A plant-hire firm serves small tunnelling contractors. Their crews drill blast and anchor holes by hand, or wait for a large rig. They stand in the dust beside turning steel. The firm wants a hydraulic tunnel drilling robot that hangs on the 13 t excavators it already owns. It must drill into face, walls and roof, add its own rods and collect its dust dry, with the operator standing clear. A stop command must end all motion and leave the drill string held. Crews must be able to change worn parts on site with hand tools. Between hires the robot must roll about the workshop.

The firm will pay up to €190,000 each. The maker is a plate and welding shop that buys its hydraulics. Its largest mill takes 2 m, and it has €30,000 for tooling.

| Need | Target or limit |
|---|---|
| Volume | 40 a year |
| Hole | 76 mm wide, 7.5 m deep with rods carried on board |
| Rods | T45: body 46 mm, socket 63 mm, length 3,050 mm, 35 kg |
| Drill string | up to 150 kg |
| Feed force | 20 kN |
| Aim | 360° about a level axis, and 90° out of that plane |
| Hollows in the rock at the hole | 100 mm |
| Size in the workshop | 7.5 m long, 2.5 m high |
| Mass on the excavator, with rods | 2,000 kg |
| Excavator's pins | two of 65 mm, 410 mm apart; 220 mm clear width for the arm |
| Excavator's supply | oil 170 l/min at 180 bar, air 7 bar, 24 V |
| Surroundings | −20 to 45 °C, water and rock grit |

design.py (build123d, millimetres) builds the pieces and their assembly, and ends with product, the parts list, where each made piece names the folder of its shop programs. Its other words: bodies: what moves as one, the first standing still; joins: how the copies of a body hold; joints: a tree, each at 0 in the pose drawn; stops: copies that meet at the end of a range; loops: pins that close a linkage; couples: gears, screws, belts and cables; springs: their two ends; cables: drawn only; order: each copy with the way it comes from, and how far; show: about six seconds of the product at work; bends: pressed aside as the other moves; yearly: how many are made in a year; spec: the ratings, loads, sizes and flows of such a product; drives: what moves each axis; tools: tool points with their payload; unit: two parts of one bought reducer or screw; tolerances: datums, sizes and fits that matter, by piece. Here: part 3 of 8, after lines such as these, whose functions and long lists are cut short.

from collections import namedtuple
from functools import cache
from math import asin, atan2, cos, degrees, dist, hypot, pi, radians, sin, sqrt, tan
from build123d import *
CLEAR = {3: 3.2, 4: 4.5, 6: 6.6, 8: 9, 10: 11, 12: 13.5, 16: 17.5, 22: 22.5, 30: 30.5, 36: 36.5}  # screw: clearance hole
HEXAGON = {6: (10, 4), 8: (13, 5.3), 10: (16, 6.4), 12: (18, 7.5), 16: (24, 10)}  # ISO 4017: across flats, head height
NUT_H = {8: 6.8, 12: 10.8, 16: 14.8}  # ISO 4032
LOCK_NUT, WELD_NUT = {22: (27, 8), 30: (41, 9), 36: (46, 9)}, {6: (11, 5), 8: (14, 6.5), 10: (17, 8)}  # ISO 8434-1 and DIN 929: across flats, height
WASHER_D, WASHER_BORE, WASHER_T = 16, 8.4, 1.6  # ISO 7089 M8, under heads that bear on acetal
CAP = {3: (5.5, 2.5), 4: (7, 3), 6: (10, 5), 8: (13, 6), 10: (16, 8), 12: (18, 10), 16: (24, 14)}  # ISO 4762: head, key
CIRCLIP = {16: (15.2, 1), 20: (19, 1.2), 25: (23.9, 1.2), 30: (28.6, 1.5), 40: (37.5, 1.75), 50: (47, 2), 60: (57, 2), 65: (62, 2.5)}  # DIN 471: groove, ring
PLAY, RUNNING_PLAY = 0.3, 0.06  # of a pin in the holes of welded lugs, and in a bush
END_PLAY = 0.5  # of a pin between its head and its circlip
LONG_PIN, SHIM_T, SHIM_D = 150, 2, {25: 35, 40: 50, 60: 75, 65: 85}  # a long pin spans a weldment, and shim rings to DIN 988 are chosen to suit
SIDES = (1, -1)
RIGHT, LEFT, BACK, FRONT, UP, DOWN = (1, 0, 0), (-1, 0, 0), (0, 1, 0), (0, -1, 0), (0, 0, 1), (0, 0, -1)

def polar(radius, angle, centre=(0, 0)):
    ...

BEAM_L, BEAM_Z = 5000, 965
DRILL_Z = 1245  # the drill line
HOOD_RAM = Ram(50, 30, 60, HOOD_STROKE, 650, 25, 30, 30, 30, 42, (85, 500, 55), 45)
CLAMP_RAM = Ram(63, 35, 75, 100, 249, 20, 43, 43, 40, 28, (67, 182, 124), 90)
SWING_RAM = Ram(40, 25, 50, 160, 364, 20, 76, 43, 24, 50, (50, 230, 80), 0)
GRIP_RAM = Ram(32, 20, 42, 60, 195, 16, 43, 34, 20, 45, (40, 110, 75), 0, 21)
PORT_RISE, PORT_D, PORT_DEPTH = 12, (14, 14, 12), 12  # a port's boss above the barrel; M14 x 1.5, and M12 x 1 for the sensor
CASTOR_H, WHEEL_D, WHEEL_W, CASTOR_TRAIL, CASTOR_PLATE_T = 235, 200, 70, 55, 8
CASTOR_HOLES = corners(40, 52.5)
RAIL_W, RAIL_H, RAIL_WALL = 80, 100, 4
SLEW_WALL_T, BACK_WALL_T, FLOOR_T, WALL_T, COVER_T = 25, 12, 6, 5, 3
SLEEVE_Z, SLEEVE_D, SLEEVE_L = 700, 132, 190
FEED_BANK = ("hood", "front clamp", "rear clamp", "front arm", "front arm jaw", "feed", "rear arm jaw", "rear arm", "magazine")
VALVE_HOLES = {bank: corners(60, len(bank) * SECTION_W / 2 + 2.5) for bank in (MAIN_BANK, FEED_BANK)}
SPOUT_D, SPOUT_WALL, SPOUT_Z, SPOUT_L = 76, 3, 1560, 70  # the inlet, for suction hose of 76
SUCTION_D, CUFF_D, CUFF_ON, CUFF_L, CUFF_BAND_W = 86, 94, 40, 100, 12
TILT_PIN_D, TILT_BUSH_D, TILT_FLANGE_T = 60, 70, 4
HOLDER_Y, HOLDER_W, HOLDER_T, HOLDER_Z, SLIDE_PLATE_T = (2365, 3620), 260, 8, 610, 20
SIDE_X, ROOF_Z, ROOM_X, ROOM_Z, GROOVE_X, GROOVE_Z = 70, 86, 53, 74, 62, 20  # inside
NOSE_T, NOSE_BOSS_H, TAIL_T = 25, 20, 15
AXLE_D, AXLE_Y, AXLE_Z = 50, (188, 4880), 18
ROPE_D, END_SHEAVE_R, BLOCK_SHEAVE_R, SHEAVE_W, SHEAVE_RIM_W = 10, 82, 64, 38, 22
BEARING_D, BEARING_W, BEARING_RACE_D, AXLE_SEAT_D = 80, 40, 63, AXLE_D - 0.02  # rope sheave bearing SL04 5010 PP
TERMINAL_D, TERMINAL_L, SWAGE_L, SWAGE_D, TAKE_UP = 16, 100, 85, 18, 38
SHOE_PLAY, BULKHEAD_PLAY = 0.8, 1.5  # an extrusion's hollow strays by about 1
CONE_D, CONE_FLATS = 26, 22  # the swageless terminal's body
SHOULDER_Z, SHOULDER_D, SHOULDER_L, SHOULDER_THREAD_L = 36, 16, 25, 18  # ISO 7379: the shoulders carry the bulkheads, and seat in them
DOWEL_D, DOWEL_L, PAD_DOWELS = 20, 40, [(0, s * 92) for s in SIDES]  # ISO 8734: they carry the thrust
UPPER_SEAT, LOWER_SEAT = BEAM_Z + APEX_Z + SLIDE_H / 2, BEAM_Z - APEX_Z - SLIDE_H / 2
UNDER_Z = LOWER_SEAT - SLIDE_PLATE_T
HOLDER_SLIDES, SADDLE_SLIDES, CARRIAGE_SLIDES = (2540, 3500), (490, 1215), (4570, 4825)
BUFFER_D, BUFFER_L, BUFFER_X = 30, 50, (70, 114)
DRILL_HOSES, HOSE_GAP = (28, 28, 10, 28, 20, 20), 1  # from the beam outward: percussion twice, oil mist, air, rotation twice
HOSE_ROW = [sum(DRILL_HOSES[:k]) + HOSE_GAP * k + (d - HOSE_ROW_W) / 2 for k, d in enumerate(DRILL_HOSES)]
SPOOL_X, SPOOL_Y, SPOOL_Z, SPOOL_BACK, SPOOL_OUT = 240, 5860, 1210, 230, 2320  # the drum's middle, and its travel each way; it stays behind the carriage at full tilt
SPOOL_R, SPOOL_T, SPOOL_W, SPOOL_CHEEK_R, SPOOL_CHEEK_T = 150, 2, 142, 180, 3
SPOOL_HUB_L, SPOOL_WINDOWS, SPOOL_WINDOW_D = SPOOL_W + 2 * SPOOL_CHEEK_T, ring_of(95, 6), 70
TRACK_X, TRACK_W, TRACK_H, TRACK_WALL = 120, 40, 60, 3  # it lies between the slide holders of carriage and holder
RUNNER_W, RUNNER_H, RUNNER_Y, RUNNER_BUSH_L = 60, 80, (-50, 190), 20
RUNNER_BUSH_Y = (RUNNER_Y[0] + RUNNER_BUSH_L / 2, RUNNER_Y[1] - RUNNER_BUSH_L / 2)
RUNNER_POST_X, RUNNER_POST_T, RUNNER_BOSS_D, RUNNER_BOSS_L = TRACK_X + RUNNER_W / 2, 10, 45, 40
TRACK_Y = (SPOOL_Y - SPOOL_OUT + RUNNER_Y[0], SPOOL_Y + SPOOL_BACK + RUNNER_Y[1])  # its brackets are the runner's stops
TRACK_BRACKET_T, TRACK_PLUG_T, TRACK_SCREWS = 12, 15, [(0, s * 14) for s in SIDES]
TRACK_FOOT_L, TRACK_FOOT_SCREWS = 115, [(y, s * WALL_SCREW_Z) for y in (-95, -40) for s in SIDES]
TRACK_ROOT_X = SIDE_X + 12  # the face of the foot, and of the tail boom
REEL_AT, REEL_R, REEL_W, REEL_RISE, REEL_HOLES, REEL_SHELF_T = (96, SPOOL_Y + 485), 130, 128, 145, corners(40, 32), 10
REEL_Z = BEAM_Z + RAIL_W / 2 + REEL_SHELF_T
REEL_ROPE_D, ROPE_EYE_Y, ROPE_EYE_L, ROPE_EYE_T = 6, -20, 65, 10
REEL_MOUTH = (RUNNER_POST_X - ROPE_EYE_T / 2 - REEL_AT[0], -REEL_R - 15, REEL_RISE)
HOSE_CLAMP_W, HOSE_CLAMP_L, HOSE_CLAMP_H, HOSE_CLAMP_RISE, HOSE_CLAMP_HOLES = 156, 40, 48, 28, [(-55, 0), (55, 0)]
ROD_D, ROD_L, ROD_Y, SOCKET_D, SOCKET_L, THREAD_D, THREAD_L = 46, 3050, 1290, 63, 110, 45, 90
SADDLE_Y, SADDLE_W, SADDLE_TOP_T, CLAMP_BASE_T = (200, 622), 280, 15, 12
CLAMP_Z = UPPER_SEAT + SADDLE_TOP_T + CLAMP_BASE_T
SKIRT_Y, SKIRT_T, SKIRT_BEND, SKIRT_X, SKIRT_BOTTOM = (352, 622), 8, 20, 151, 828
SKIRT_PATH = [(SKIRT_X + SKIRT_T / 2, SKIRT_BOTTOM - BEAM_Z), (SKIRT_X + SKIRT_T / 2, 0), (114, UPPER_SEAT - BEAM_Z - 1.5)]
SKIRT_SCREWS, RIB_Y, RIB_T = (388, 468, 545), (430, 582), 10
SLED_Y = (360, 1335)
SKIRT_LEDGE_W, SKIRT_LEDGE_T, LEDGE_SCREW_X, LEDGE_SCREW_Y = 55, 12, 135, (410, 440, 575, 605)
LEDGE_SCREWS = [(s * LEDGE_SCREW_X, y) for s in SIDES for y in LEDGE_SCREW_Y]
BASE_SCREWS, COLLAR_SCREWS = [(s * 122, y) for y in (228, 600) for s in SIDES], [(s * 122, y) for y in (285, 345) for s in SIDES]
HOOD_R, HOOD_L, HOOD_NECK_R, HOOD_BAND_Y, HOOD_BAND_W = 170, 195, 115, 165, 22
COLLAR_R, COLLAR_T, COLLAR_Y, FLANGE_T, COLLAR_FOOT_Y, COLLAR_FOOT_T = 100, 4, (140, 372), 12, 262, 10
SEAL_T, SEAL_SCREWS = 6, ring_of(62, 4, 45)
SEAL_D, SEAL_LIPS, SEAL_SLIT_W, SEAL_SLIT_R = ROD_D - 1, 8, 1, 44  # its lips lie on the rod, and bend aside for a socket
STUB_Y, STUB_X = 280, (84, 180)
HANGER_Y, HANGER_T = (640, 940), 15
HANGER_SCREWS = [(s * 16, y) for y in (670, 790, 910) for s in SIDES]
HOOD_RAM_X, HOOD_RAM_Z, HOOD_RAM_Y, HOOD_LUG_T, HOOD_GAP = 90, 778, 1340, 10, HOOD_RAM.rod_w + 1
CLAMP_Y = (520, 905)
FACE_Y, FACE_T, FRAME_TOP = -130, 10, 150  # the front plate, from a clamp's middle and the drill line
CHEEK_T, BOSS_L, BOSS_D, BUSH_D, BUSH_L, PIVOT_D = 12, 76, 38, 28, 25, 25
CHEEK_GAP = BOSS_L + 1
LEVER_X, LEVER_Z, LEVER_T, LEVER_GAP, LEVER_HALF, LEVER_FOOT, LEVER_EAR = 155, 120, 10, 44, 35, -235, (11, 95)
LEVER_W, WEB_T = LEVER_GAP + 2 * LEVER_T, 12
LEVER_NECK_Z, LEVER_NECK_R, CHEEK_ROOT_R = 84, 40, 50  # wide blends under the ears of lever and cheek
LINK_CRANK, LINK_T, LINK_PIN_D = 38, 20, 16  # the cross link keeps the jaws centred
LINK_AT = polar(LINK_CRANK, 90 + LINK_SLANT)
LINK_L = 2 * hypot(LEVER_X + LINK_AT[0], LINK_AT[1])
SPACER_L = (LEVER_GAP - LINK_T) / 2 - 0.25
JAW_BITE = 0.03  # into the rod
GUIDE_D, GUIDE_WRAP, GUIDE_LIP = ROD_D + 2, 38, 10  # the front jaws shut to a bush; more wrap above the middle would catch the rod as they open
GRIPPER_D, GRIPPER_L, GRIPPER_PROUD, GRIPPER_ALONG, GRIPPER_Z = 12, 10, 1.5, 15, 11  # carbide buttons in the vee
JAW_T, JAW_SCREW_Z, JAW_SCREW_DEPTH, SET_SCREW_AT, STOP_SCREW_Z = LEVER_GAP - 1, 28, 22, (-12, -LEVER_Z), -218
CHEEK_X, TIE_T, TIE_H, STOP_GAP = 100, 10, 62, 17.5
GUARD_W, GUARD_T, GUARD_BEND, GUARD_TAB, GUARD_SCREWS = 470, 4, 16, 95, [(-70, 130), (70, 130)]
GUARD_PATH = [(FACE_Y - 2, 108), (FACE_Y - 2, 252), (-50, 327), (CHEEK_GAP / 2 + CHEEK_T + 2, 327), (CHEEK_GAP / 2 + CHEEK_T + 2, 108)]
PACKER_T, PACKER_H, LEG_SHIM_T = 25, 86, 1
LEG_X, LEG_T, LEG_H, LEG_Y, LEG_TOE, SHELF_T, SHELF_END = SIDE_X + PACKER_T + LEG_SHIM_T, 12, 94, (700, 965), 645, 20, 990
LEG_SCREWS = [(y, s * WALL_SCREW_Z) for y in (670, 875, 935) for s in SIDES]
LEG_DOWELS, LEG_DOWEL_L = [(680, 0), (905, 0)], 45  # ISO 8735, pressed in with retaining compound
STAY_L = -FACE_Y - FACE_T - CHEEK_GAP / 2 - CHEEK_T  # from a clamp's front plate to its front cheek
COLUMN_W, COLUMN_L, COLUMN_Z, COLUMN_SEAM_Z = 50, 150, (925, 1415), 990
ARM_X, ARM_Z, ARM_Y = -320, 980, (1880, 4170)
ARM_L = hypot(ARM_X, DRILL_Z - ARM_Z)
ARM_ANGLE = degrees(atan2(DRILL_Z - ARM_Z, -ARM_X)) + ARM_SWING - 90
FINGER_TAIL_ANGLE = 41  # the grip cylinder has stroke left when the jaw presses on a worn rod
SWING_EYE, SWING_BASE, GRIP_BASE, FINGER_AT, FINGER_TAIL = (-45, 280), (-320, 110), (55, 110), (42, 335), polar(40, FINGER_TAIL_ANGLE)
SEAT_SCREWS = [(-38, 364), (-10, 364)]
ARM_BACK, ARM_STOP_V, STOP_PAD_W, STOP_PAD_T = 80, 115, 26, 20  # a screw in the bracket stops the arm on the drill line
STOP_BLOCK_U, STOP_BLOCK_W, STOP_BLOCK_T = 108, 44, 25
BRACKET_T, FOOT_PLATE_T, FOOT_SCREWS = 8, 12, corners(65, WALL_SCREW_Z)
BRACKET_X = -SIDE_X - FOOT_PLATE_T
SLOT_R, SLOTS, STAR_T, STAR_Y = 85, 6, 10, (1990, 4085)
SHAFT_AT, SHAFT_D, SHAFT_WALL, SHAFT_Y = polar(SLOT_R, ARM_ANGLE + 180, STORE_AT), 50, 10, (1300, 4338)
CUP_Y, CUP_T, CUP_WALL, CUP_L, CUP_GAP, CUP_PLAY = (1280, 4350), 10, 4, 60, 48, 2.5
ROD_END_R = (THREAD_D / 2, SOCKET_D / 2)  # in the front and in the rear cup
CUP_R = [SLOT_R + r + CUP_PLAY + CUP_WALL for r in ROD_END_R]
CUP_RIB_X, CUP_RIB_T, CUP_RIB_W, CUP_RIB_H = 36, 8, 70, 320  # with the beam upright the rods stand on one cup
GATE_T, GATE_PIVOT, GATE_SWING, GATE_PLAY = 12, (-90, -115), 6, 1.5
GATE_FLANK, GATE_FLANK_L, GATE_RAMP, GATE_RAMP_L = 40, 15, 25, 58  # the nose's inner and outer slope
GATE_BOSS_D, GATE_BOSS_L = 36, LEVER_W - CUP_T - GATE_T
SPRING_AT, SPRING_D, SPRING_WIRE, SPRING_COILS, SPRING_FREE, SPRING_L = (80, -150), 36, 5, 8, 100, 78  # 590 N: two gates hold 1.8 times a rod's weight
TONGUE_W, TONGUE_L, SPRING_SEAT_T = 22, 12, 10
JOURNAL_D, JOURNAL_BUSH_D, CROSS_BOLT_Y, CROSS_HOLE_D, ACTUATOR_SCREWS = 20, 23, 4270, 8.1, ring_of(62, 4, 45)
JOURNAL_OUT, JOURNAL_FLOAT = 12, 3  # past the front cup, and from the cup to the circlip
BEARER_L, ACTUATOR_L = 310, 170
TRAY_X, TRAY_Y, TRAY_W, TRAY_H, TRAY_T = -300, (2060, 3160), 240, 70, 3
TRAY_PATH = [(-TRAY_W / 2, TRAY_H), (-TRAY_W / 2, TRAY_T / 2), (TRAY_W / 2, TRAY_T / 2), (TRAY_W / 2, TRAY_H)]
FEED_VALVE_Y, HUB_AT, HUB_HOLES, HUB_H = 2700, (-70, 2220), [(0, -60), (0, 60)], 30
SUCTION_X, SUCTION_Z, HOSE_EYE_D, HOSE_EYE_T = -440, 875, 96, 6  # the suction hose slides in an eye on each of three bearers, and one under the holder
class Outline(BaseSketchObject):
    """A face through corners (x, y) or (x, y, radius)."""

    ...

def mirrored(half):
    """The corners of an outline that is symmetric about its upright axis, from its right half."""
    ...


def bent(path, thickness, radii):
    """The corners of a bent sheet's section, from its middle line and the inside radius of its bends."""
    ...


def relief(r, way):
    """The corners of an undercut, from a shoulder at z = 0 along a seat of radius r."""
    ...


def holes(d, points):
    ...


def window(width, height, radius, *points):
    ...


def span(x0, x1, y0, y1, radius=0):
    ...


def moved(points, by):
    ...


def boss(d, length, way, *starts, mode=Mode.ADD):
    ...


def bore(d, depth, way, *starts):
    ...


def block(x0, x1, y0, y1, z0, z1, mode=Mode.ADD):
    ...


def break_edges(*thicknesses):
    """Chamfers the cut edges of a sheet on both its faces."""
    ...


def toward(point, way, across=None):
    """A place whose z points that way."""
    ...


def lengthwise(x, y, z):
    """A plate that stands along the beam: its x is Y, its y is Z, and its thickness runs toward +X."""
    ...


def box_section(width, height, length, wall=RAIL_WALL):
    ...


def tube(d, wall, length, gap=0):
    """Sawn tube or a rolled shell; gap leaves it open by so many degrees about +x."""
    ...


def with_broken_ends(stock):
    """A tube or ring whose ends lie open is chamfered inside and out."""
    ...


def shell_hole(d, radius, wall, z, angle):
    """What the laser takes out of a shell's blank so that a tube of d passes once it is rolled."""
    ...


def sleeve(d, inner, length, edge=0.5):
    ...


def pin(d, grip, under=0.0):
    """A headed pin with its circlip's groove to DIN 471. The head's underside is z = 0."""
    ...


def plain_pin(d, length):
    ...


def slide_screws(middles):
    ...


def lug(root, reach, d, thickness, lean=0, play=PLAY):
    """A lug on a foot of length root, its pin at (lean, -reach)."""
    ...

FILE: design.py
@cache
def make_track_plug():
    with BuildPart() as part:
        with BuildSketch():
            RectangleRounded(TRACK_W - 2 * TRACK_WALL - PLAY, TRACK_H - 2 * TRACK_WALL - PLAY, TRACK_WALL)
            holes(10, TRACK_SCREWS)
        extrude(amount=TRACK_PLUG_T)
    return part.part


@cache
def make_track_bracket():
    root, tip = TRACK_ROOT_X - TRACK_X, TRACK_W / 2 + 2
    with BuildPart() as part:
        with BuildSketch():
            Outline((root, -RUNNER_H / 2), (tip, -RUNNER_H / 2, 5), (tip, RUNNER_H / 2, 5), (root, RUNNER_H / 2))
            holes(CLEAR[10], TRACK_SCREWS)
        extrude(amount=TRACK_BRACKET_T)
    return part.part


def make_track_foot():
    with BuildPart() as part:
        with BuildSketch():
            span(-TRACK_FOOT_L, 0, -LEG_H / 2, LEG_H / 2, 5)
            holes(CLEAR[12], TRACK_FOOT_SCREWS)
        extrude(amount=TRACK_ROOT_X - SIDE_X)
    return part.part


def make_tail_boom():
    return with_broken_ends(box_section(RAIL_W, RAIL_W, TRACK_Y[1] + TRACK_BRACKET_T - BEAM_L - TAIL_T))


def make_reel_shelf():
    """Its origin lies under the reel's middle; its tongue lies on the tail boom."""
    side, front = TRACK_ROOT_X - REEL_AT[0], TRACK_Y[1] - REEL_AT[1]
    with BuildPart() as part:
        with BuildSketch():
            Outline((side - RAIL_W, front - 60, 8), (side, front - 60, 8), (side, front, 4), (REEL_W / 2, front, 8), (REEL_W / 2, 55, 8), (-REEL_W / 2, 55, 8), (side - RAIL_W, front, 20))
            holes(CLEAR[10], REEL_HOLES)
        extrude(amount=REEL_SHELF_T)
    return part.part


def make_runner_sleeve():
    with BuildPart() as part:
        add(box_section(RUNNER_W, RUNNER_H, RUNNER_Y[1] - RUNNER_Y[0]))
        bore(6, RUNNER_H, BACK, *[(0, -RUNNER_H / 2, y - RUNNER_Y[0]) for y in RUNNER_BUSH_Y])
    return part.part


@cache
def make_runner_bush():
    """The tips of two screws keep it in the sleeve."""
    with BuildPart() as part:
        with BuildSketch():
            RectangleRounded(RUNNER_W - 2 * RAIL_WALL - PLAY, RUNNER_H - 2 * RAIL_WALL - PLAY, RAIL_WALL)
            window(TRACK_W + SHOE_PLAY, TRACK_H + SHOE_PLAY, 2 * TRACK_WALL, (0, 0))
        extrude(amount=RUNNER_BUSH_L)
        bore(CLEAR[6], RUNNER_H, BACK, (0, -RUNNER_H / 2, RUNNER_BUSH_L / 2))
    return part.part


def make_runner_post():
    """Its origin is the drum's axis."""
    foot, r = BEAM_Z - SPOOL_Z, 40
    with BuildPart() as part:
        with BuildSketch():
            Outline((RUNNER_Y[0], foot - 30, 5), (100, foot - 30, 5), (100, foot + RUNNER_H / 2, 40), polar(r, 17), polar(r, 178), (RUNNER_Y[0], foot + RUNNER_H / 2))
            Circle(r)
            holes(RUNNER_BOSS_D + PLAY, [(0, 0)])
            holes(10, [(ROPE_EYE_Y, REEL_Z + REEL_RISE - SPOOL_Z)])
        extrude(amount=RUNNER_POST_T)
        break_edges(RUNNER_POST_T)
    return part.part


def make_runner_boss():
    return sleeve(RUNNER_BOSS_D, PIVOT_D + 0.04, RUNNER_BOSS_L, 1)


def make_hose_drum_shell():
    return tube(2 * SPOOL_R, SPOOL_T, SPOOL_W)


@cache
def make_hose_drum_cheek():
    with BuildPart() as part:
        with BuildSketch():
            Circle(SPOOL_CHEEK_R)
            holes(BOSS_D + PLAY, [(0, 0)])
            holes(SPOOL_WINDOW_D, SPOOL_WINDOWS)
        extrude(amount=SPOOL_CHEEK_T)
        break_edges(SPOOL_CHEEK_T)
    return part.part


def make_hose_drum_hub(stock=0):
    """It is welded in with stock in its bore."""
    r, outer, end = BUSH_D / 2, BOSS_D / 2, SPOOL_HUB_L
    return turned((r + 0.5, 0), (outer - 0.5, 0), (outer, 0.5), (outer, end - 0.5), (outer - 0.5, end), (r + 0.5, end), (r - stock, end - 0.5 - stock), (r - stock, 0.5 + stock))


@cache
def make_hose_drum_pin():
    return pin(PIVOT_D, SPOOL_HUB_L + 2 * END_PLAY + RUNNER_BOSS_L, RUNNING_PLAY)


# ================================================================ saddle and hood
def make_saddle_sled():
    with BuildPart() as part:
        with BuildSketch(), Locations((0, -SLED_Y[0])):
            Outline(*mirrored([(SKIRT_X, SLED_Y[0], 5), (SKIRT_X, SLED_Y[1], 5), (62, SLED_Y[1], 5), (62, 1010, 40)]))
            window(140, 200, 30, (0, 510))
            holes(16, slide_screws(SADDLE_SLIDES))
            holes(12, LEDGE_SCREWS)
            holes(CLEAR[12], HANGER_SCREWS)
        extrude(amount=SLIDE_PLATE_T)
        for s in SIDES:
            bore(10, 20, (-s, 0, 0), *[(s * SKIRT_X, y - SLED_Y[0], SLIDE_PLATE_T / 2) for y in SKIRT_SCREWS])
    return part.part


def make_saddle_top():
    with BuildPart() as part:
        with BuildSketch(), Locations((0, -SADDLE_Y[0])):
            span(-SADDLE_W / 2, SADDLE_W / 2, *SADDLE_Y, 8)
            window(130, 300, 30, (0, 410))
            holes(12, BASE_SCREWS + COLLAR_SCREWS)
        extrude(amount=SADDLE_TOP_T)
        break_edges(SADDLE_TOP_T)
    return part.part


SKIRT_MID = sum(SKIRT_Y) / 2


def saddle_skirt(side):
    with BuildPart() as part:
        with BuildSketch():
            Outline(*bent(SKIRT_PATH, SKIRT_T, SKIRT_BEND))
        extrude(amount=(SKIRT_Y[1] - SKIRT_Y[0]) / 2, both=True)
        bore(CLEAR[10], SKIRT_T, RIGHT, *[(SKIRT_X, UNDER_Z + SLIDE_PLATE_T / 2 - BEAM_Z, side * (SKIRT_MID - y)) for y in SKIRT_SCREWS])
    return part.part


def make_near_skirt():
    return saddle_skirt(1)


def make_far_skirt():
    return saddle_skirt(-1)


@cache
def make_skirt_ledge():
    with BuildPart() as part:
        with BuildSketch(), Locations((0, -SKIRT_Y[0])):
            span(SKIRT_X - SKIRT_LEDGE_W, SKIRT_X, *SKIRT_Y)
            holes(CLEAR[12], [(LEDGE_SCREW_X, y) for y in LEDGE_SCREW_Y])
        extrude(amount=SKIRT_LEDGE_T)
    return part.part


@cache
def make_saddle_rib():
    foot, knee, top = bent(SKIRT_PATH, SKIRT_T, SKIRT_BEND)[:2:-1]
    with BuildPart() as part:
        with BuildSketch():
            Outline((foot[0], foot[1] + 12), (foot[0] + 14, foot[1] + 30, 5), (knee[0] + 14, knee[1] + 3, 40), (top[0] + 17, UPPER_SEAT - BEAM_Z),
                    (top[0] + 0.1, UPPER_SEAT - BEAM_Z), knee)
        extrude(amount=RIB_T)
    return part.part


def make_clamp_base():
    with BuildPart() as part:
        with BuildSketch(), Locations((0, -SADDLE_Y[0])):
            span(-SADDLE_W / 2, SADDLE_W / 2, *SADDLE_Y, 8)
            holes(CLEAR[12], BASE_SCREWS + COLLAR_SCREWS)
        extrude(amount=CLAMP_BASE_T)
        break_edges(CLAMP_BASE_T)
    return part.part


def make_seal_plate():
    with BuildPart() as part:
        with BuildSketch():
            span(-SADDLE_W / 2, SADDLE_W / 2, CLAMP_Z - DRILL_Z, FRAME_TOP)
            holes(90, [(0, 0)])
            holes(CLEAR[8], SEAL_SCREWS)
            holes(8, GUARD_SCREWS)
        extrude(amount=FACE_T)
    return part.part


@cache
def make_seal_plate_return():
    with BuildPart() as part:
        with BuildSketch():
            span(0, 55, CLAMP_Z - DRILL_Z, FRAME_TOP)
        extrude(amount=FACE_T)
    return part.part


def make_rod_seal():
    with BuildPart() as part:
        with BuildSketch():
            Circle(80)
            holes(SEAL_D, [(0, 0)])
            with PolarLocations(SEAL_SLIT_R / 2, SEAL_LIPS):
                Rectangle(SEAL_SLIT_R, SEAL_SLIT_W, mode=Mode.SUBTRACT)
            holes(CLEAR[8], SEAL_SCREWS)
        extrude(amount=SEAL_T)
    return part.part


def make_collar_flange():
    with BuildPart() as part:
        with BuildSketch():
            Outline(*mirrored([(SADDLE_W / 2, CLAMP_Z - DRILL_Z), (SADDLE_W / 2, 117, 8)]))
            holes(90, [(0, 0)])
            holes(8, SEAL_SCREWS)
        extrude(amount=FLANGE_T)
    return part.part


def make_collar():
    with BuildPart() as part:
        add(tube(2 * COLLAR_R, COLLAR_T, COLLAR_Y[1] - COLLAR_Y[0]))
        add(shell_hole(SPOUT_D, COLLAR_R, COLLAR_T, COLLAR_Y[1] - STUB_Y, 180), mode=Mode.SUBTRACT)
    return part.part


def make_collar_stub():
    return tube(SPOUT_D, SPOUT_WALL, STUB_X[1] - STUB_X[0])


def make_collar_foot():
    with BuildPart() as part:
        with BuildSketch(), Locations((0, -COLLAR_FOOT_Y)):
            Outline(*mirrored([(SADDLE_W / 2, COLLAR_FOOT_Y, 12), (SADDLE_W / 2, COLLAR_Y[1])]))
            holes(CLEAR[12], COLLAR_SCREWS)
        extrude(amount=COLLAR_FOOT_T)
    return part.part

def make_collar_cradle():
    with BuildPart() as part:
        with BuildSketch():
            Outline(*mirrored([(90, CLAMP_Z + COLLAR_FOOT_T - DRILL_Z), (82, -66)]))
            holes(2 * COLLAR_R, [(0, 0)])
        extrude(amount=COLLAR_FOOT_T)
    return part.part


def make_dust_hood():
    wall, knee, throat, lip, lip_l = 13, 72, 135, 4, 10
    with BuildPart() as part:
        with BuildSketch(Plane.XZ):
            Outline((HOOD_R - wall, 0, 2), (HOOD_R, 0, 2), (HOOD_R - 3, knee, 50), (HOOD_NECK_R, throat, 30),
                    (HOOD_NECK_R, HOOD_L - lip_l - lip, 2), (HOOD_NECK_R + lip, HOOD_L - lip_l, 3), (HOOD_NECK_R + lip, HOOD_L, 3),
                    (COLLAR_R - 0.3, HOOD_L, 1), (COLLAR_R - 0.3, throat - 4, 15), (HOOD_R - wall - 3, knee - 5, 37))
        revolve(axis=Axis.Z)
    return part.part


def make_hanger_plate():
    with BuildPart() as part:
        with BuildSketch(), Locations((0, -HANGER_Y[0])):
            Outline((-55, HANGER_Y[0], 8), (HOOD_RAM_X + 36, HANGER_Y[0], 8), (HOOD_RAM_X + 36, 760, 20), (55, 830, 20), (55, HANGER_Y[1], 8), (-55, HANGER_Y[1], 8))
            holes(12, HANGER_SCREWS)
        extrude(amount=HANGER_T)
    return part.part


@cache
def make_hood_rod_lug():
    return lug(84, UNDER_Z - HANGER_T - HOOD_RAM_Z, HOOD_RAM.pin, HOOD_LUG_T)


# ================================================================ clamps
@cache
def make_clamp_cheek():
    ear = LEVER_X + 30
    with BuildPart() as part:
        with BuildSketch():
            Outline(*mirrored([(CHEEK_X, CLAMP_Z - DRILL_Z), (CHEEK_X, LEVER_Z - 30, CHEEK_ROOT_R), (ear, LEVER_Z - 30, 12), (ear, FRAME_TOP, 12)]))
            holes(150, [(0, 0)])
            holes(PIVOT_D + PLAY, [(s * LEVER_X, LEVER_Z) for s in SIDES])
            holes(8, GUARD_SCREWS)
        extrude(amount=CHEEK_T)
        break_edges(CHEEK_T)
    return part.part


@cache
def make_cheek_tie():
    """The levers' stop screws meet it."""
    with BuildPart() as part:
        with BuildSketch():
            span(-CHEEK_GAP / 2, CHEEK_GAP / 2, 0, TIE_H)
        extrude(amount=TIE_T)
    return part.part


@cache
def make_lever_plate():
    top, inner = LEVER_EAR[1] + 23, LEVER_EAR[0] - 23
    with BuildPart() as part:
        with BuildSketch():
            Outline((-LEVER_HALF, LEVER_FOOT, 5), (LEVER_HALF, LEVER_FOOT), (LEVER_HALF, top, 22), (inner, top, 22), (inner, LEVER_NECK_Z, LEVER_NECK_R), (-50, 22, 20), (-50, -15, 30),
                    (-LEVER_HALF, -60, 30))
            holes(BOSS_D + PLAY, [(0, 0)])
            holes(CLAMP_RAM.pin + PLAY, [LEVER_EAR])
            holes(LINK_PIN_D + PLAY, [(LINK_AT[0], s * LINK_AT[1]) for s in SIDES])
            holes(10, [SET_SCREW_AT])
        extrude(amount=LEVER_T)
        break_edges(LEVER_T)
    return part.part


@cache
def make_lever_web():
    with BuildPart() as part:
        with BuildSketch():
            span(-LEVER_GAP / 2, LEVER_GAP / 2, LEVER_FOOT, 45)
            with Locations(*[(0, s * JAW_SCREW_Z - LEVER_Z) for s in SIDES]):
                SlotOverall(32, CLEAR[12], rotation=90, mode=Mode.SUBTRACT)
            holes(12, [(0, STOP_SCREW_Z)])
            holes(8, [(0, 0)])  # its screw bears on the pivot boss
        extrude(amount=WEB_T)
    return part.part


@cache
def make_pivot_boss():
    return sleeve(BOSS_D, BUSH_D, BOSS_L)


JAW_REACH = LEVER_X + LEVER_HALF - WEB_T
VEE_ROOT = (ROD_D / 2 + GRIPPER_PROUD - JAW_BITE) / sin(radians(60)) - JAW_REACH
GRIPPERS = [((*polar(GRIPPER_ALONG, s * 120, (VEE_ROOT, 0)), z), (*polar(1, s * 30), 0)) for s in SIDES for z in (GRIPPER_Z, JAW_T - GRIPPER_Z)]


@cache
def make_clamp_jaw():
    """A vee of 120 degrees; the origin is the middle of a long edge of the face that seats on the lever."""
    half = [(VEE_ROOT - 13, 13 * tan(radians(60)), 2), (VEE_ROOT - 13, 31, 3), (-105, 44, 20), (0, 44, 2)]
    with BuildPart() as part:
        with BuildSketch():
            Outline((VEE_ROOT, 0, 10), *half, *[(p[0], -p[1], p[2]) for p in half[::-1]])
        extrude(amount=JAW_T)
        bore(12, JAW_SCREW_DEPTH, LEFT, *[(0, s * JAW_SCREW_Z, JAW_T / 2) for s in SIDES])
        for mouth, way in GRIPPERS:
            bore(GRIPPER_D, GRIPPER_L - GRIPPER_PROUD, way, mouth)
    return part.part


@cache
def make_guide_jaw():
    """Half of the bush in which the turning rod runs; the two halves butt under it."""
    centre = (-JAW_REACH, 0)
    with BuildPart() as part:
        with BuildSketch():
            Outline(centre, (-JAW_REACH, -GUIDE_D / 2 - GUIDE_LIP, 1), (-105, -44, 20), (0, -44, 2), (0, 44, 2), (44 / tan(radians(GUIDE_WRAP)) - JAW_REACH, 44, 20))
            holes(GUIDE_D, [centre])
            fillet(vertices().sort_by_distance((*centre, 0))[:2], 1)
        extrude(amount=JAW_T)
        bore(12, JAW_SCREW_DEPTH, LEFT, *[(0, s * JAW_SCREW_Z, JAW_T / 2) for s in SIDES])
    return part.part


@cache
def make_cross_link():
    with BuildPart() as part:
        with BuildSketch():
            with Locations((LINK_L / 2, 0)):
                SlotCenterToCenter(LINK_L, 30)
            holes(LINK_PIN_D + PLAY, [(0, 0), (LINK_L, 0)])
        extrude(amount=LINK_T)
    return part.part


@cache
def make_pin_spacer():
    return sleeve(26, LINK_PIN_D + 0.5, SPACER_L)


@cache
def make_lever_pivot_pin():
    return pin(PIVOT_D, CHEEK_GAP + 2 * CHEEK_T, RUNNING_PLAY)


@cache
def make_eye_pin():
    return pin(CLAMP_RAM.pin, LEVER_W)


@cache
def make_link_pin():
    return pin(LINK_PIN_D, LEVER_W)


@cache
def make_clamp_guard():
    with BuildPart() as part:
        with BuildSketch():
            Outline(*bent(GUARD_PATH, GUARD_T, GUARD_BEND))
        extrude(amount=GUARD_W / 2, both=True)
        for s in SIDES:
            with BuildSketch(Plane.YZ):
                Outline((100, s * GUARD_TAB), (176, s * GUARD_TAB, 10), (176, s * (GUARD_W / 2 - 55)), (196, s * (GUARD_W / 2 - 55)),
                        (196, s * GUARD_W), (100, s * GUARD_W))
            extrude(amount=200, both=True, mode=Mode.SUBTRACT)
        bore(CLEAR[8], 400, RIGHT, *[(-200, y, z) for z, y in GUARD_SCREWS])
        break_edges(GUARD_T)
    return part.part


def make_clamp_shelf():
    half = LEG_X + LEG_T
    with BuildPart() as part:
        with BuildSketch():
            span(-half, half, 0, SHELF_END - CLAMP_Y[1] - FACE_Y)
        extrude(amount=SHELF_T)
        bore(8, 16, FRONT, *[(s * BUFFER_X[0], SHELF_END - CLAMP_Y[1] - FACE_Y, SHELF_T / 2) for s in SIDES])
    return part.part


def make_arch_plate():
    with BuildPart() as part:
        with BuildSketch():
            Outline(*mirrored([(0, FRAME_TOP), (LEG_X + LEG_T, FRAME_TOP), (LEG_X + LEG_T, CLAMP_Z - DRILL_Z), (78, CLAMP_Z - DRILL_Z), (78, 100, 70)]))
            holes(8, GUARD_SCREWS)
        extrude(amount=FACE_T)
    return part.part


@cache
def make_clamp_leg():
    top, half = CLAMP_Z - SHELF_T - BEAM_Z, LEG_H / 2
    with BuildPart() as part:
        with BuildSketch(), Locations((-LEG_Y[0], 0)):
            Outline((LEG_TOE, -half, 10), (LEG_Y[1], -half, 10), (LEG_Y[1], 45, 10), (SHELF_END, top - 12, 5), (SHELF_END, top), (LEG_Y[0], top),
                    (LEG_Y[0], half, 15), (LEG_TOE, half, 10))
            holes(CLEAR[12], LEG_SCREWS)
            holes(DOWEL_D, LEG_DOWELS)
        extrude(amount=LEG_T)
        break_edges(LEG_T)
    return part.part


def leg_filler(thickness, dowel_hole):
    with BuildPart() as part:
        with BuildSketch(), Locations((-LEG_Y[0], 0)):
            span(LEG_TOE, LEG_Y[1] - 10, -PACKER_H / 2, PACKER_H / 2, 5)
            holes(CLEAR[12], LEG_SCREWS)
            holes(dowel_hole, LEG_DOWELS)
        extrude(amount=thickness)
    return part.part


@cache
def make_leg_packer():
    return leg_filler(PACKER_T, DOWEL_D)


@cache
def make_leg_shim():
    return leg_filler(LEG_SHIM_T, DOWEL_D + 2)


@cache
def make_cheek_stay():
    """It leads the thrust on the jaws from the cheek down to the clamp's base."""
    with BuildPart() as part:
        with BuildSketch():
            span(0, STAY_L, CLAMP_Z - DRILL_Z, FRAME_TOP)
        extrude(amount=TIE_T)
    return part.part


def make_clamp_column():
    return with_broken_ends(box_section(COLUMN_W, COLUMN_L, COLUMN_Z[1] - COLUMN_SEAM_Z))


def make_column_foot():
    return box_section(COLUMN_W, COLUMN_L, COLUMN_SEAM_Z - COLUMN_Z[0])


# ================================================================ rod changer
@cache
def make_foot_plate():
    with BuildPart() as part:
        with BuildSketch():
            RectangleRounded(170, 94, 8)
            holes(CLEAR[12], FOOT_SCREWS)
        extrude(amount=FOOT_PLATE_T)
    return part.part


BRACKET_HEEL, BRACKET_TOE = (-70, -55), (-365, 80)


@cache
def make_arm_bracket_plate():
    root, low, high = BRACKET_X - ARM_X, BEAM_Z - 40 - ARM_Z, BEAM_Z + 40 - ARM_Z
    with BuildPart() as part:
        with BuildSketch():
            Outline((root, low), (root, high), (70, high, 30), (-10, 70, 30), (-60, 262, 25), (-235, 225, 60), (-385, 120, 20), (*BRACKET_TOE, 20), (*BRACKET_HEEL, 60))
            Outline((-270, 118, 10), (-215, 178, 15), (-100, 205, 15), (-88, 165, 12), mode=Mode.SUBTRACT)
            Outline((-255, 78, 10), (-80, 120, 15), (-62, 40, 20), (-90, 5, 15), mode=Mode.SUBTRACT)
            holes(PIVOT_D + PLAY, [(0, 0)])
            holes(SWING_RAM.pin + PLAY, [SWING_BASE])
        extrude(amount=BRACKET_T)
        break_edges(BRACKET_T)
    return part.part


@cache
def make_arm_bracket_tie():
    with BuildPart() as part:
        with BuildSketch():
            span(100, 280, -CHEEK_GAP / 2, CHEEK_GAP / 2)
        extrude(amount=BRACKET_T)
    return part.part


@cache
def make_arm_plate():
    with BuildPart() as part:
        with BuildSketch():
            Outline((-38, -38, 36), (38, -38, 36), (ARM_BACK, 95, 40), (ARM_BACK, 190, 60), (64, 310, 30), (64, 357, 20), (14, 386, 10), (-28, 386, 4), (-28, 414, 6),
                    (-57, 414, 10), (-57, 325, 30), (-72, 280, 20), (-42, 235, 40))
            holes(BOSS_D + PLAY, [(0, 0)])
            holes(SWING_RAM.pin + PLAY, [SWING_EYE])
            holes(GRIP_RAM.pin + PLAY, [GRIP_BASE, FINGER_AT])
            holes(CLEAR[8], SEAT_SCREWS)
        extrude(amount=LEVER_T)
        break_edges(LEVER_T)
    return part.part


@cache
def make_arm_web():
    with BuildPart() as part:
        with BuildSketch():
            span(-LEVER_GAP / 2, LEVER_GAP / 2, 50, 135)
        extrude(amount=BRACKET_T)
    return part.part


@cache
def make_arm_stop_pad():
    with BuildPart() as part:
        with BuildSketch():
            Rectangle(LEVER_W, STOP_PAD_W)
        extrude(amount=STOP_PAD_T)
    return part.part


@cache
def make_arm_stop_block():
    with BuildPart() as part:
        with BuildSketch():
            Rectangle(CHEEK_GAP, STOP_BLOCK_W)
            holes(16, [(0, 0)])
        extrude(amount=STOP_BLOCK_T)
    return part.part


@cache
def make_fixed_jaw():
    floor = ARM_L - ROD_D / 2
    with BuildPart() as part:
        with BuildSketch(), Locations((0, -ARM_L)):
            Outline((-55, 348, 4), (10, 348, 4), (10, floor, 3), (-ROD_D / 2, floor, 10), (-ROD_D / 2, ARM_L + 6, 3), (-55, ARM_L + 6, 8))
            holes(CLEAR[8], SEAT_SCREWS)
        extrude(amount=LEVER_GAP)
    return part.part


@cache
def make_hinged_jaw():
    """It presses the rod into the fixed jaw's corner, 30 degrees above the middle."""
    touch = polar(ROD_D / 2, 30, (-FINGER_AT[0], ARM_L - FINGER_AT[1]))
    heel, tip = polar(12, -60, touch), polar(7, 120, touch)
    with BuildPart() as part:
        with BuildSketch():
            Outline((-15, 0), polar(15, FINGER_TAIL_ANGLE - 90), polar(15, FINGER_TAIL_ANGLE - 90, FINGER_TAIL), polar(15, 90, FINGER_TAIL), (16, 46, 8), (7, 84, 20),
                    (*polar(12, 30, tip), 4), (*tip, 1), (*heel, 10))
            with Locations((0, 0), FINGER_TAIL):
                Circle(15)
            holes(GRIP_RAM.pin + PLAY, [(0, 0), FINGER_TAIL])
        extrude(amount=LINK_T)
    return part.part


@cache
def make_arm_pivot_pin():
    return pin(PIVOT_D, CHEEK_GAP + 2 * BRACKET_T, RUNNING_PLAY)


@cache
def make_swing_base_pin():
    return pin(SWING_RAM.pin, CHEEK_GAP + 2 * BRACKET_T)


@cache
def make_jaw_tail_pin():
    return pin(GRIP_RAM.pin, GRIP_RAM.rod_w)


@cache
def make_bearer():
    return with_broken_ends(box_section(RAIL_W, RAIL_W, BEARER_L))


@cache
def make_hose_eye():
    """The suction hose passes its origin; the tab is welded to a bearer's side."""
    rim, root, top = HOSE_EYE_D / 2 + 10, BRACKET_X - BEARER_L + 60 - SUCTION_X, BEAM_Z + 20 - SUCTION_Z
    with BuildPart() as part:
        with BuildSketch():
            Outline(polar(rim, 140), polar(rim, -40), (root, top - 60, 10), (root, top, 10), (root - 60, top, 10))
            Circle(rim)
            holes(HOSE_EYE_D, [(0, 0)])
        extrude(amount=HOSE_EYE_T)
    return part.part


def gate_shift(k):
    """The front cup is the smaller, and its gate lies so much further in."""
    return polar(CUP_R[k] - CUP_R[1], GATE_FLANK - 90)


def cup_plate(k):
    """The disc that closes a rod cup, on its leg, with an ear for the gate."""
    foot, ear = BEAM_Z - RAIL_W / 2 + 8 - SHAFT_AT[1], (Vector(GATE_PIVOT) + gate_shift(k)).rotate(Axis.Z, ARM_ANGLE)
    with BuildSketch() as sketch:
        Circle(CUP_R[k] + 6)
        Outline((-55, foot, 8), (95, foot, 8), (50, -200, 100), (50, 0), (-55, 0))
        SlotCenterPoint(ear / 2, ear, GATE_BOSS_D + 20)
        holes(CLAMP_RAM.pin + PLAY, [ear])
    return sketch.sketch


def make_front_cup_plate():
    with BuildPart() as part:
        extrude(cup_plate(0), amount=CUP_T)
        bore(JOURNAL_BUSH_D, CUP_T, UP, (0, 0, 0))
        break_edges(CUP_T)
    return part.part


def make_rear_cup_plate():
    with BuildPart() as part:
        extrude(cup_plate(1), amount=CUP_T)
        bore(50.3, CUP_T, UP, (0, 0, 0))
        bore(8, CUP_T, UP, *[(x, y, 0) for x, y in ACTUATOR_SCREWS])
        break_edges(CUP_T)
    return part.part


def make_front_cup_ring():
    return tube(2 * CUP_R[0], CUP_WALL, CUP_L, CUP_GAP)


def make_rear_cup_ring():
    return tube(2 * CUP_R[1], CUP_WALL, CUP_L, CUP_GAP)


@cache
def make_cup_rib():
    with BuildPart() as part:
        with BuildSketch():
            Outline((0, 0), (CUP_RIB_W, 0), (CUP_RIB_W, 20), (15, CUP_RIB_H, 5), (0, CUP_RIB_H))
        extrude(amount=CUP_RIB_T)
        break_edges(CUP_RIB_T)
    return part.part


def tongue(x, y, way):
    """The corners of a tongue that stands in a spring's end."""
    return [(x - TONGUE_W / 2, y), (x - TONGUE_W / 2, y + way * TONGUE_L, 4), (x + TONGUE_W / 2, y + way * TONGUE_L, 4), (x + TONGUE_W / 2, y)]


@cache
def make_rod_gate():
    """Its origin is the rear cup's middle. Its heel rests on the cup's ring."""
    touch = polar(ROD_END_R[1] + GATE_PLAY, GATE_FLANK - 90, (SLOT_R, 0))
    nose, (x, y) = polar(GATE_FLANK_L, GATE_FLANK, touch), SPRING_AT
    heel = [polar(s * 12, GATE_FLANK, polar(CUP_R[1], GATE_FLANK - 90)) for s in (-1, 1)]
    with BuildPart() as part:
        with BuildSketch():
            Outline((*polar(-3, GATE_FLANK, touch), 1), (*nose, 4), (*polar(GATE_RAMP_L, -GATE_RAMP, nose), 4), (x + 26, y, 5), *tongue(x, y, -1)[::-1], (x - 26, y),
                    (-15, -168, 120), polar(18, 240, GATE_PIVOT), polar(16, 60, GATE_PIVOT), (-45, -126, 100), (30, -133, 100), *heel, (126, -58, 20), (124, -40, 8))
            with Locations(GATE_PIVOT):
                Circle(GATE_BOSS_D / 2 + 1)
            holes(CLAMP_RAM.pin + PLAY, [GATE_PIVOT])
        extrude(amount=GATE_T)
    return part.part


@cache
def make_gate_boss():
    return sleeve(GATE_BOSS_D, CLAMP_RAM.pin + PLAY, GATE_BOSS_L - PLAY)


@cache
def make_gate_spring():
    return tube(SPRING_D, SPRING_WIRE, SPRING_L)


@cache
def make_spring_seat():
    """It stands on the cup's plate; its origin is the spring's foot."""
    root = -GATE_BOSS_L - GATE_T / 2
    with BuildPart() as part:
        with BuildSketch():
            Outline((root, 0), *tongue(0, 0, 1), (24, 0, 3), (24, -15, 5), (root, -50))
        extrude(amount=SPRING_SEAT_T)
    return part.part


def make_magazine_shaft():
    with BuildPart() as part:
        add(tube(SHAFT_D, SHAFT_WALL, SHAFT_Y[1] - SHAFT_Y[0]))
        bore(CROSS_HOLE_D, SHAFT_D + 2, LEFT, (SHAFT_D / 2 + 1, 0, SHAFT_Y[1] - CROSS_BOLT_Y))
    return part.part


def make_shaft_journal():
    plug, r, collar = SHAFT_D / 2 - SHAFT_WALL - 0.1, JOURNAL_D / 2 - 0.03, SHAFT_Y[0] - CUP_Y[0] - 2
    (groove, ring), face = CIRCLIP[JOURNAL_D], SHAFT_Y[0] - CUP_Y[0] + CUP_T
    seat, end = face + JOURNAL_FLOAT, face + JOURNAL_OUT
    with BuildPart() as part:
        with BuildSketch(Plane.XZ):
            Outline((0, -25), (plug - 1, -25), (plug, -24), *relief(plug, -1)[::-1], (SHAFT_D / 2, 0), (SHAFT_D / 2, collar - 1), (SHAFT_D / 2 - 1, collar), (r, collar),
                    (r, seat), (groove / 2, seat), (groove / 2, seat + ring + 0.1), (r, seat + ring + 0.1), (r, end - 1), (r - 1, end), (0, end))
        revolve(axis=Axis.Z)
    return part.part


@cache
def make_star_wheel():
    with BuildPart() as part:
        with BuildSketch():
            Circle(SLOT_R + 22)
            with PolarLocations(SLOT_R + 2 + 20, SLOTS):
                SlotCenterToCenter(40, ROD_D + 4, mode=Mode.SUBTRACT)
            holes(SHAFT_D + PLAY, [(0, 0)])
        extrude(amount=STAR_T)
    return part.part


def make_hose_tray():
    with BuildPart() as part:
        with BuildSketch():
            Outline(*bent(TRAY_PATH, TRAY_T, 6))
        extrude(amount=TRAY_Y[1] - TRAY_Y[0])
        bore(CLEAR[10], TRAY_T, BACK, *[(x, 0, TRAY_Y[1] - FEED_VALVE_Y - y) for x, y in VALVE_HOLES[FEED_BANK]])
        bore(CLEAR[6], TRAY_T, BACK, *[(x, 0, TRAY_Y[1] - y) for x, y in moved(HUB_HOLES, HUB_AT)])
        break_edges(TRAY_T)
    return part.part


# ================================================================ standard parts
def hexagon(flats, height, z=0):
    r, edge = flats / sqrt(3), flats * 0.062
    with BuildPart() as part:
        with BuildSketch(Plane.XZ):
            Outline((0, z), (flats / 2, z), (r + 0.1, z + edge), (r + 0.1, z + height - edge), (flats / 2, z + height), (0, z + height))
        revolve(axis=Axis.Z)
        with BuildSketch(Plane.XY.offset(z)):
            RegularPolygon(r, 6)
        extrude(amount=height, mode=Mode.INTERSECT)
    return part.part


def turned(*profile):
    """A solid of revolution about z, from corners (r, z)."""
    with BuildPart() as part:
        with BuildSketch(Plane.XZ):
            Outline(*profile)
        revolve(axis=Axis.Z)
    return part.part


def shank(d, length):
    tip = min(0.6, 0.12 * d)
    return turned((0, 0), (d / 2, 0), (d / 2, tip - length), (d / 2 - tip, -length), (0, -length))


@cache
def make_screw(standard, d, length):
    """ISO4017 hexagon bolt, ISO4762 socket cap screw or ISO4026 set screw."""
    with BuildPart() as part:
        add(shank(d, length))
        if standard == "ISO4017":
            add(hexagon(*HEXAGON[d]))
        else:
            top, key = (d, CAP[d][1]) if standard == "ISO4762" else (0, d / 2)
            if top:
                add(turned((0, 0), (CAP[d][0] / 2, 0), (CAP[d][0] / 2, 0.9 * d), (CAP[d][0] / 2 - 0.09 * d, d), (0, d)))
            with BuildSketch(Plane.XY.offset(top)):
                RegularPolygon(key / sqrt(3), 6)
            extrude(amount=-0.55 * d if top else -0.33 * d, mode=Mode.SUBTRACT)
    return part.part


@cache
def make_nut(d, welded=False):
    flats, height = WELD_NUT[d] if welded else LOCK_NUT.get(d) or (HEXAGON[d][0], NUT_H[d])
    with BuildPart() as part:
        add(hexagon(flats, height))
        bore(d, height, UP, (0, 0, 0))
    return part.part


@cache
def make_washer(d=WASHER_D, inner=WASHER_BORE, thickness=WASHER_T):
    return tube(d, (d - inner) / 2, thickness)


@cache
def make_shim_ring(d=TILT_PIN_D):
    return tube(SHIM_D[d], (SHIM_D[d] - d) / 2, SHIM_T)


@cache
def make_shear_dowel(length=DOWEL_L):
    return plain_pin(DOWEL_D + 0.02, length)


@cache
def make_circlip(d):
    """DIN 471, as it lies in its groove."""
    groove, ring = CIRCLIP[d]
    r, lug_h, back = groove / 2, 2.4 + 0.085 * d, 1 + 0.08 * d
    with BuildPart() as part:
        with BuildSketch():
            with Locations((0, 0.2 * back)):
                Circle(r + 0.8 * back)
            span(-2 - 0.14 * d, 2 + 0.14 * d, -r - lug_h, 0)
            Circle(r + lug_h, mode=Mode.INTERSECT)
            Circle(r, mode=Mode.SUBTRACT)
            Rectangle(0.14 * d, 2 * d, align=(Align.CENTER, Align.MAX), mode=Mode.SUBTRACT)
        extrude(amount=ring)
    return part.part


@cache
def make_pivot_bush():
    return turned((PIVOT_D / 2, 0), (BUSH_D / 2 - 0.4, 0), (BUSH_D / 2, 1), (BUSH_D / 2, BUSH_L - 1), (BUSH_D / 2 - 0.4, BUSH_L), (PIVOT_D / 2, BUSH_L))


def make_journal_bush():
    return turned((JOURNAL_D / 2, 1.5), (15, 1.5), (15, 0), (JOURNAL_BUSH_D / 2, 0), (JOURNAL_BUSH_D / 2, -10), (JOURNAL_D / 2, -10))


@cache
def make_bearing_outer_ring():
    half, race = BEARING_W / 2 - 0.5, BEARING_RACE_D / 2 + 0.05
    return turned((race, -half), (BEARING_D / 2, -half, 1), (BEARING_D / 2, half, 1), (race, half), (race, 12.05), (race + 4, 12.05), (race + 4, -12.05), (race, -12.05))


@cache
def make_bearing_inner_ring():
    half, race = BEARING_W / 2, BEARING_RACE_D / 2
    return turned((AXLE_D / 2, -half), (race, -half), (race, -12), (race + 4, -12), (race + 4, 12), (race, 12), (race, half), (AXLE_D / 2, half))


@cache
def make_shoulder_screw():
    """Its origin is where the shoulder seats."""
    with BuildPart() as part:
        add(shank(12, SHOULDER_THREAD_L))
        boss(SHOULDER_D - 0.04, SHOULDER_L, UP, (0, 0, 0))
        boss(24, 11, UP, (0, 0, SHOULDER_L))
        with BuildSketch(Plane.XY.offset(SHOULDER_L + 11)):
            RegularPolygon(8 / sqrt(3), 6)
        extrude(amount=-6, mode=Mode.SUBTRACT)
    return part.part


@cache
def make_hose_clamp():
    with BuildPart() as part:
        with BuildSketch(Plane.XZ):
            Outline(*mirrored([(HOSE_CLAMP_W / 2, 0), (HOSE_CLAMP_W / 2, HOSE_CLAMP_H, 6)]))
            for x, d in zip(HOSE_ROW, DRILL_HOSES):
                holes(d, [(x, HOSE_CLAMP_RISE)])
        extrude(amount=HOSE_CLAMP_L / 2, both=True)
        tapped_feet(8, 12, HOSE_CLAMP_HOLES)
    return part.part


def make_spring_reel():
    """It stands on z = 0, and its rope leaves toward -y."""
    with BuildPart() as part:
        with Locations(lengthwise(-REEL_W / 2, 0, REEL_RISE)):
            add(turned((0, 0), (REEL_R - 20, 0, 15), (REEL_R - 20, 70), (REEL_R, 70, 3), (REEL_R, REEL_W, 3), (0, REEL_W)))
        block(-55, 55, -50, 50, 0, REEL_RISE - 60)
        boss(20, 30, BACK, REEL_MOUTH)
        tapped_feet(10, 20, REEL_HOLES)
    return part.part


def make_reel_rope_eye():
    with BuildPart() as part:
        with BuildSketch():
            Circle(12)
            span(0, ROPE_EYE_L, -6, 6)
            holes(CLEAR[10], [(0, 0)])
        extrude(amount=ROPE_EYE_T)
    return part.part


@cache
def make_gripper():
    """Its origin lies in the jaw's face, z pointing in; 0.04 tight in its reamed hole. Its teeth aren't drawn"""
    r, foot = GRIPPER_D / 2 + 0.02, GRIPPER_L - GRIPPER_PROUD
    return turned((0, -GRIPPER_PROUD), (r, -GRIPPER_PROUD), (r, foot - 1), (r - 0.6, foot), (0, foot))


@cache
def make_grease_nipple():
    with BuildPart() as part:
        add(turned((0, -5.5), (4, -5.5), (4, 3), (2.4, 4), (2.4, 6.5), (3.25, 8), (2.2, 10.5), (0, 10.5)))
        add(hexagon(9, 3))
    return part.part


@cache
def make_buffer():
    with BuildPart() as part:
        add(turned((0, 0), (BUFFER_D / 2, 0), (BUFFER_D / 2, BUFFER_L, 4), (0, BUFFER_L)))
        add(shank(8, 12))
    return part.part


@cache
def make_rope_terminal():
    """A threaded stud, swaged onto the rope at its top."""
    r = TERMINAL_D / 2
    return turned((0, -TERMINAL_L), (r - 1, -TERMINAL_L), (r, 1 - TERMINAL_L), (r, 0), (SWAGE_D / 2, 3), (SWAGE_D / 2, SWAGE_L - 5), (ROPE_D / 2 + 1, SWAGE_L), (0, SWAGE_L))


@cache
def make_dead_end_terminal():
    """A threaded stud whose socket is screwed down over a cone in the rope's end."""
    r = TERMINAL_D / 2
    with BuildPart() as part:
        add(turned((0, -TERMINAL_L), (r - 1, -TERMINAL_L), (r, 1 - TERMINAL_L), (r, 14), (CONE_D / 2, 14), (CONE_D / 2, 55), (ROPE_D / 2 + 3, SWAGE_L), (0, SWAGE_L)))
        add(hexagon(CONE_FLATS, 14))
    return part.part


@cache
def make_hose_band(r, width):
    with BuildPart() as part:
        add(tube(2 * r + 2, 1, width))
        block(r + 0.5, r + 0.75 * width, -width, width, 2, width - 2)
        boss(0.6 * width, 9, BACK, (r + 0.4 * width, width, width / 2))
    return part.part


@cache
def make_hose_cuff():
    """The pipe's end is z = 0; the suction hose is screwed into its far end."""
    r = SPOUT_D / 2 - 0.3
    return turned((r, -CUFF_ON), (CUFF_D / 2, -CUFF_ON), (CUFF_D / 2, CUFF_L - CUFF_ON), (SUCTION_D / 2, CUFF_L - CUFF_ON), (SUCTION_D / 2, 10), (r, 10))

@cache
def make_grommet(d, panel):
    r = d / 2
    return turned((r - 3, 3), (r + 4, 3, 2), (r + 4, 0), (r, 0), (r, -panel), (r + 1.2, -panel), (r - 1, -panel - 4), (r - 3, -panel - 4))


def make_hose_sleeve():
    r, ribs = SLEEVE_D / 2, range(10, SLEEVE_L - 10, 20)
    outside = [p for z in ribs for p in ((r - 4, z), (r + 1, z + 10, 6))]
    return turned((r - 9, SLEEVE_L), (r - 9, -SLEW_WALL_T - 5), (r - 1, -SLEW_WALL_T - 5), (r + 2, -SLEW_WALL_T), (r, -SLEW_WALL_T), (r, 0), (r + 6, 0),
                  (r + 6, 6), *outside, (r - 4, SLEEVE_L))


@cache
def make_gland():
    with BuildPart() as part:
        add(turned((4, -8), (8, -8), (8, 3.5), (7.6, 3.5), (7.6, 5.5), (10.6, 5.5), (10.6, 19), (7.6, 25), (4, 25)))
        add(hexagon(19, 3.5))
        bore(8, 4, UP, (0, 0, 0))
    return part.part


# ================================================================ castors: the plate's top is z = 0
AXLE_DROP = CASTOR_H - WHEEL_D / 2
TYRE_R = 76


@cache
def make_castor_plate():
    with BuildPart() as part:
        with BuildSketch():
            RectangleRounded(110, 140, 10)
            holes(CLEAR[10], CASTOR_HOLES)
        extrude(amount=-CASTOR_PLATE_T)
        add(turned((0, 0), (43, 0), (43, -20), (12, -20), (12, -30.2), (18, -30.2), (18, -35), (0, -35)))
    return part.part


@cache
def make_castor_fork():
    inner = WHEEL_W / 2 + 1
    with BuildPart() as part:
        add(turned((12.1, -20.1), (52, -20.1), (52, -30), (12.1, -30)))
        for x in (inner, -inner - 8):
            with BuildSketch(Plane.YZ.offset(x)):
                Outline((27, -25), (22, -60, 30), (-CASTOR_TRAIL + 16, -AXLE_DROP - 24, 18), (-CASTOR_TRAIL - 30, -AXLE_DROP - 14, 18), (-52, -55, 30), (-27, -25))
            extrude(amount=8)
        boss(20, 2 * inner, RIGHT, (-inner, -CASTOR_TRAIL, -AXLE_DROP))
        for s in SIDES:
            with Locations(toward((s * (inner + 8), -CASTOR_TRAIL, -AXLE_DROP), (s, 0, 0))):
                add(hexagon(24, 10))
        block(-inner - 24, -inner - 17, -CASTOR_TRAIL - 65, -CASTOR_TRAIL + 65, -AXLE_DROP - 8, -AXLE_DROP + 8)  # the brake's pedal
    return part.part


@cache
def make_castor_wheel():
    half = [(10.1, WHEEL_W / 2), (30, WHEEL_W / 2), (34, 12, 4), (TYRE_R - 12, 12, 4), (TYRE_R - 8, WHEEL_W / 2), (TYRE_R, WHEEL_W / 2), (TYRE_R, 12), (TYRE_R + 5, 8)]
    return turned(*half, *[(p[0], -p[1], *p[2:]) for p in half[::-1]])


@cache
def make_castor_tyre():
    return turned((TYRE_R, -WHEEL_W / 2), (WHEEL_D / 2, -WHEEL_W / 2, 8), (WHEEL_D / 2, WHEEL_W / 2, 8), (TYRE_R, WHEEL_W / 2),
                  (TYRE_R, 12), (TYRE_R + 5, 8), (TYRE_R + 5, -8), (TYRE_R, -12))


# ================================================================ oil cylinders: x runs from the base pin to the rod's pin, z along the pins
def port_way(ram):
    return (0, *polar(1, ram.side))


def port_mouth(ram, k):
    return (ram.ports[k], *polar(ram.tube / 2 + PORT_RISE, ram.side))
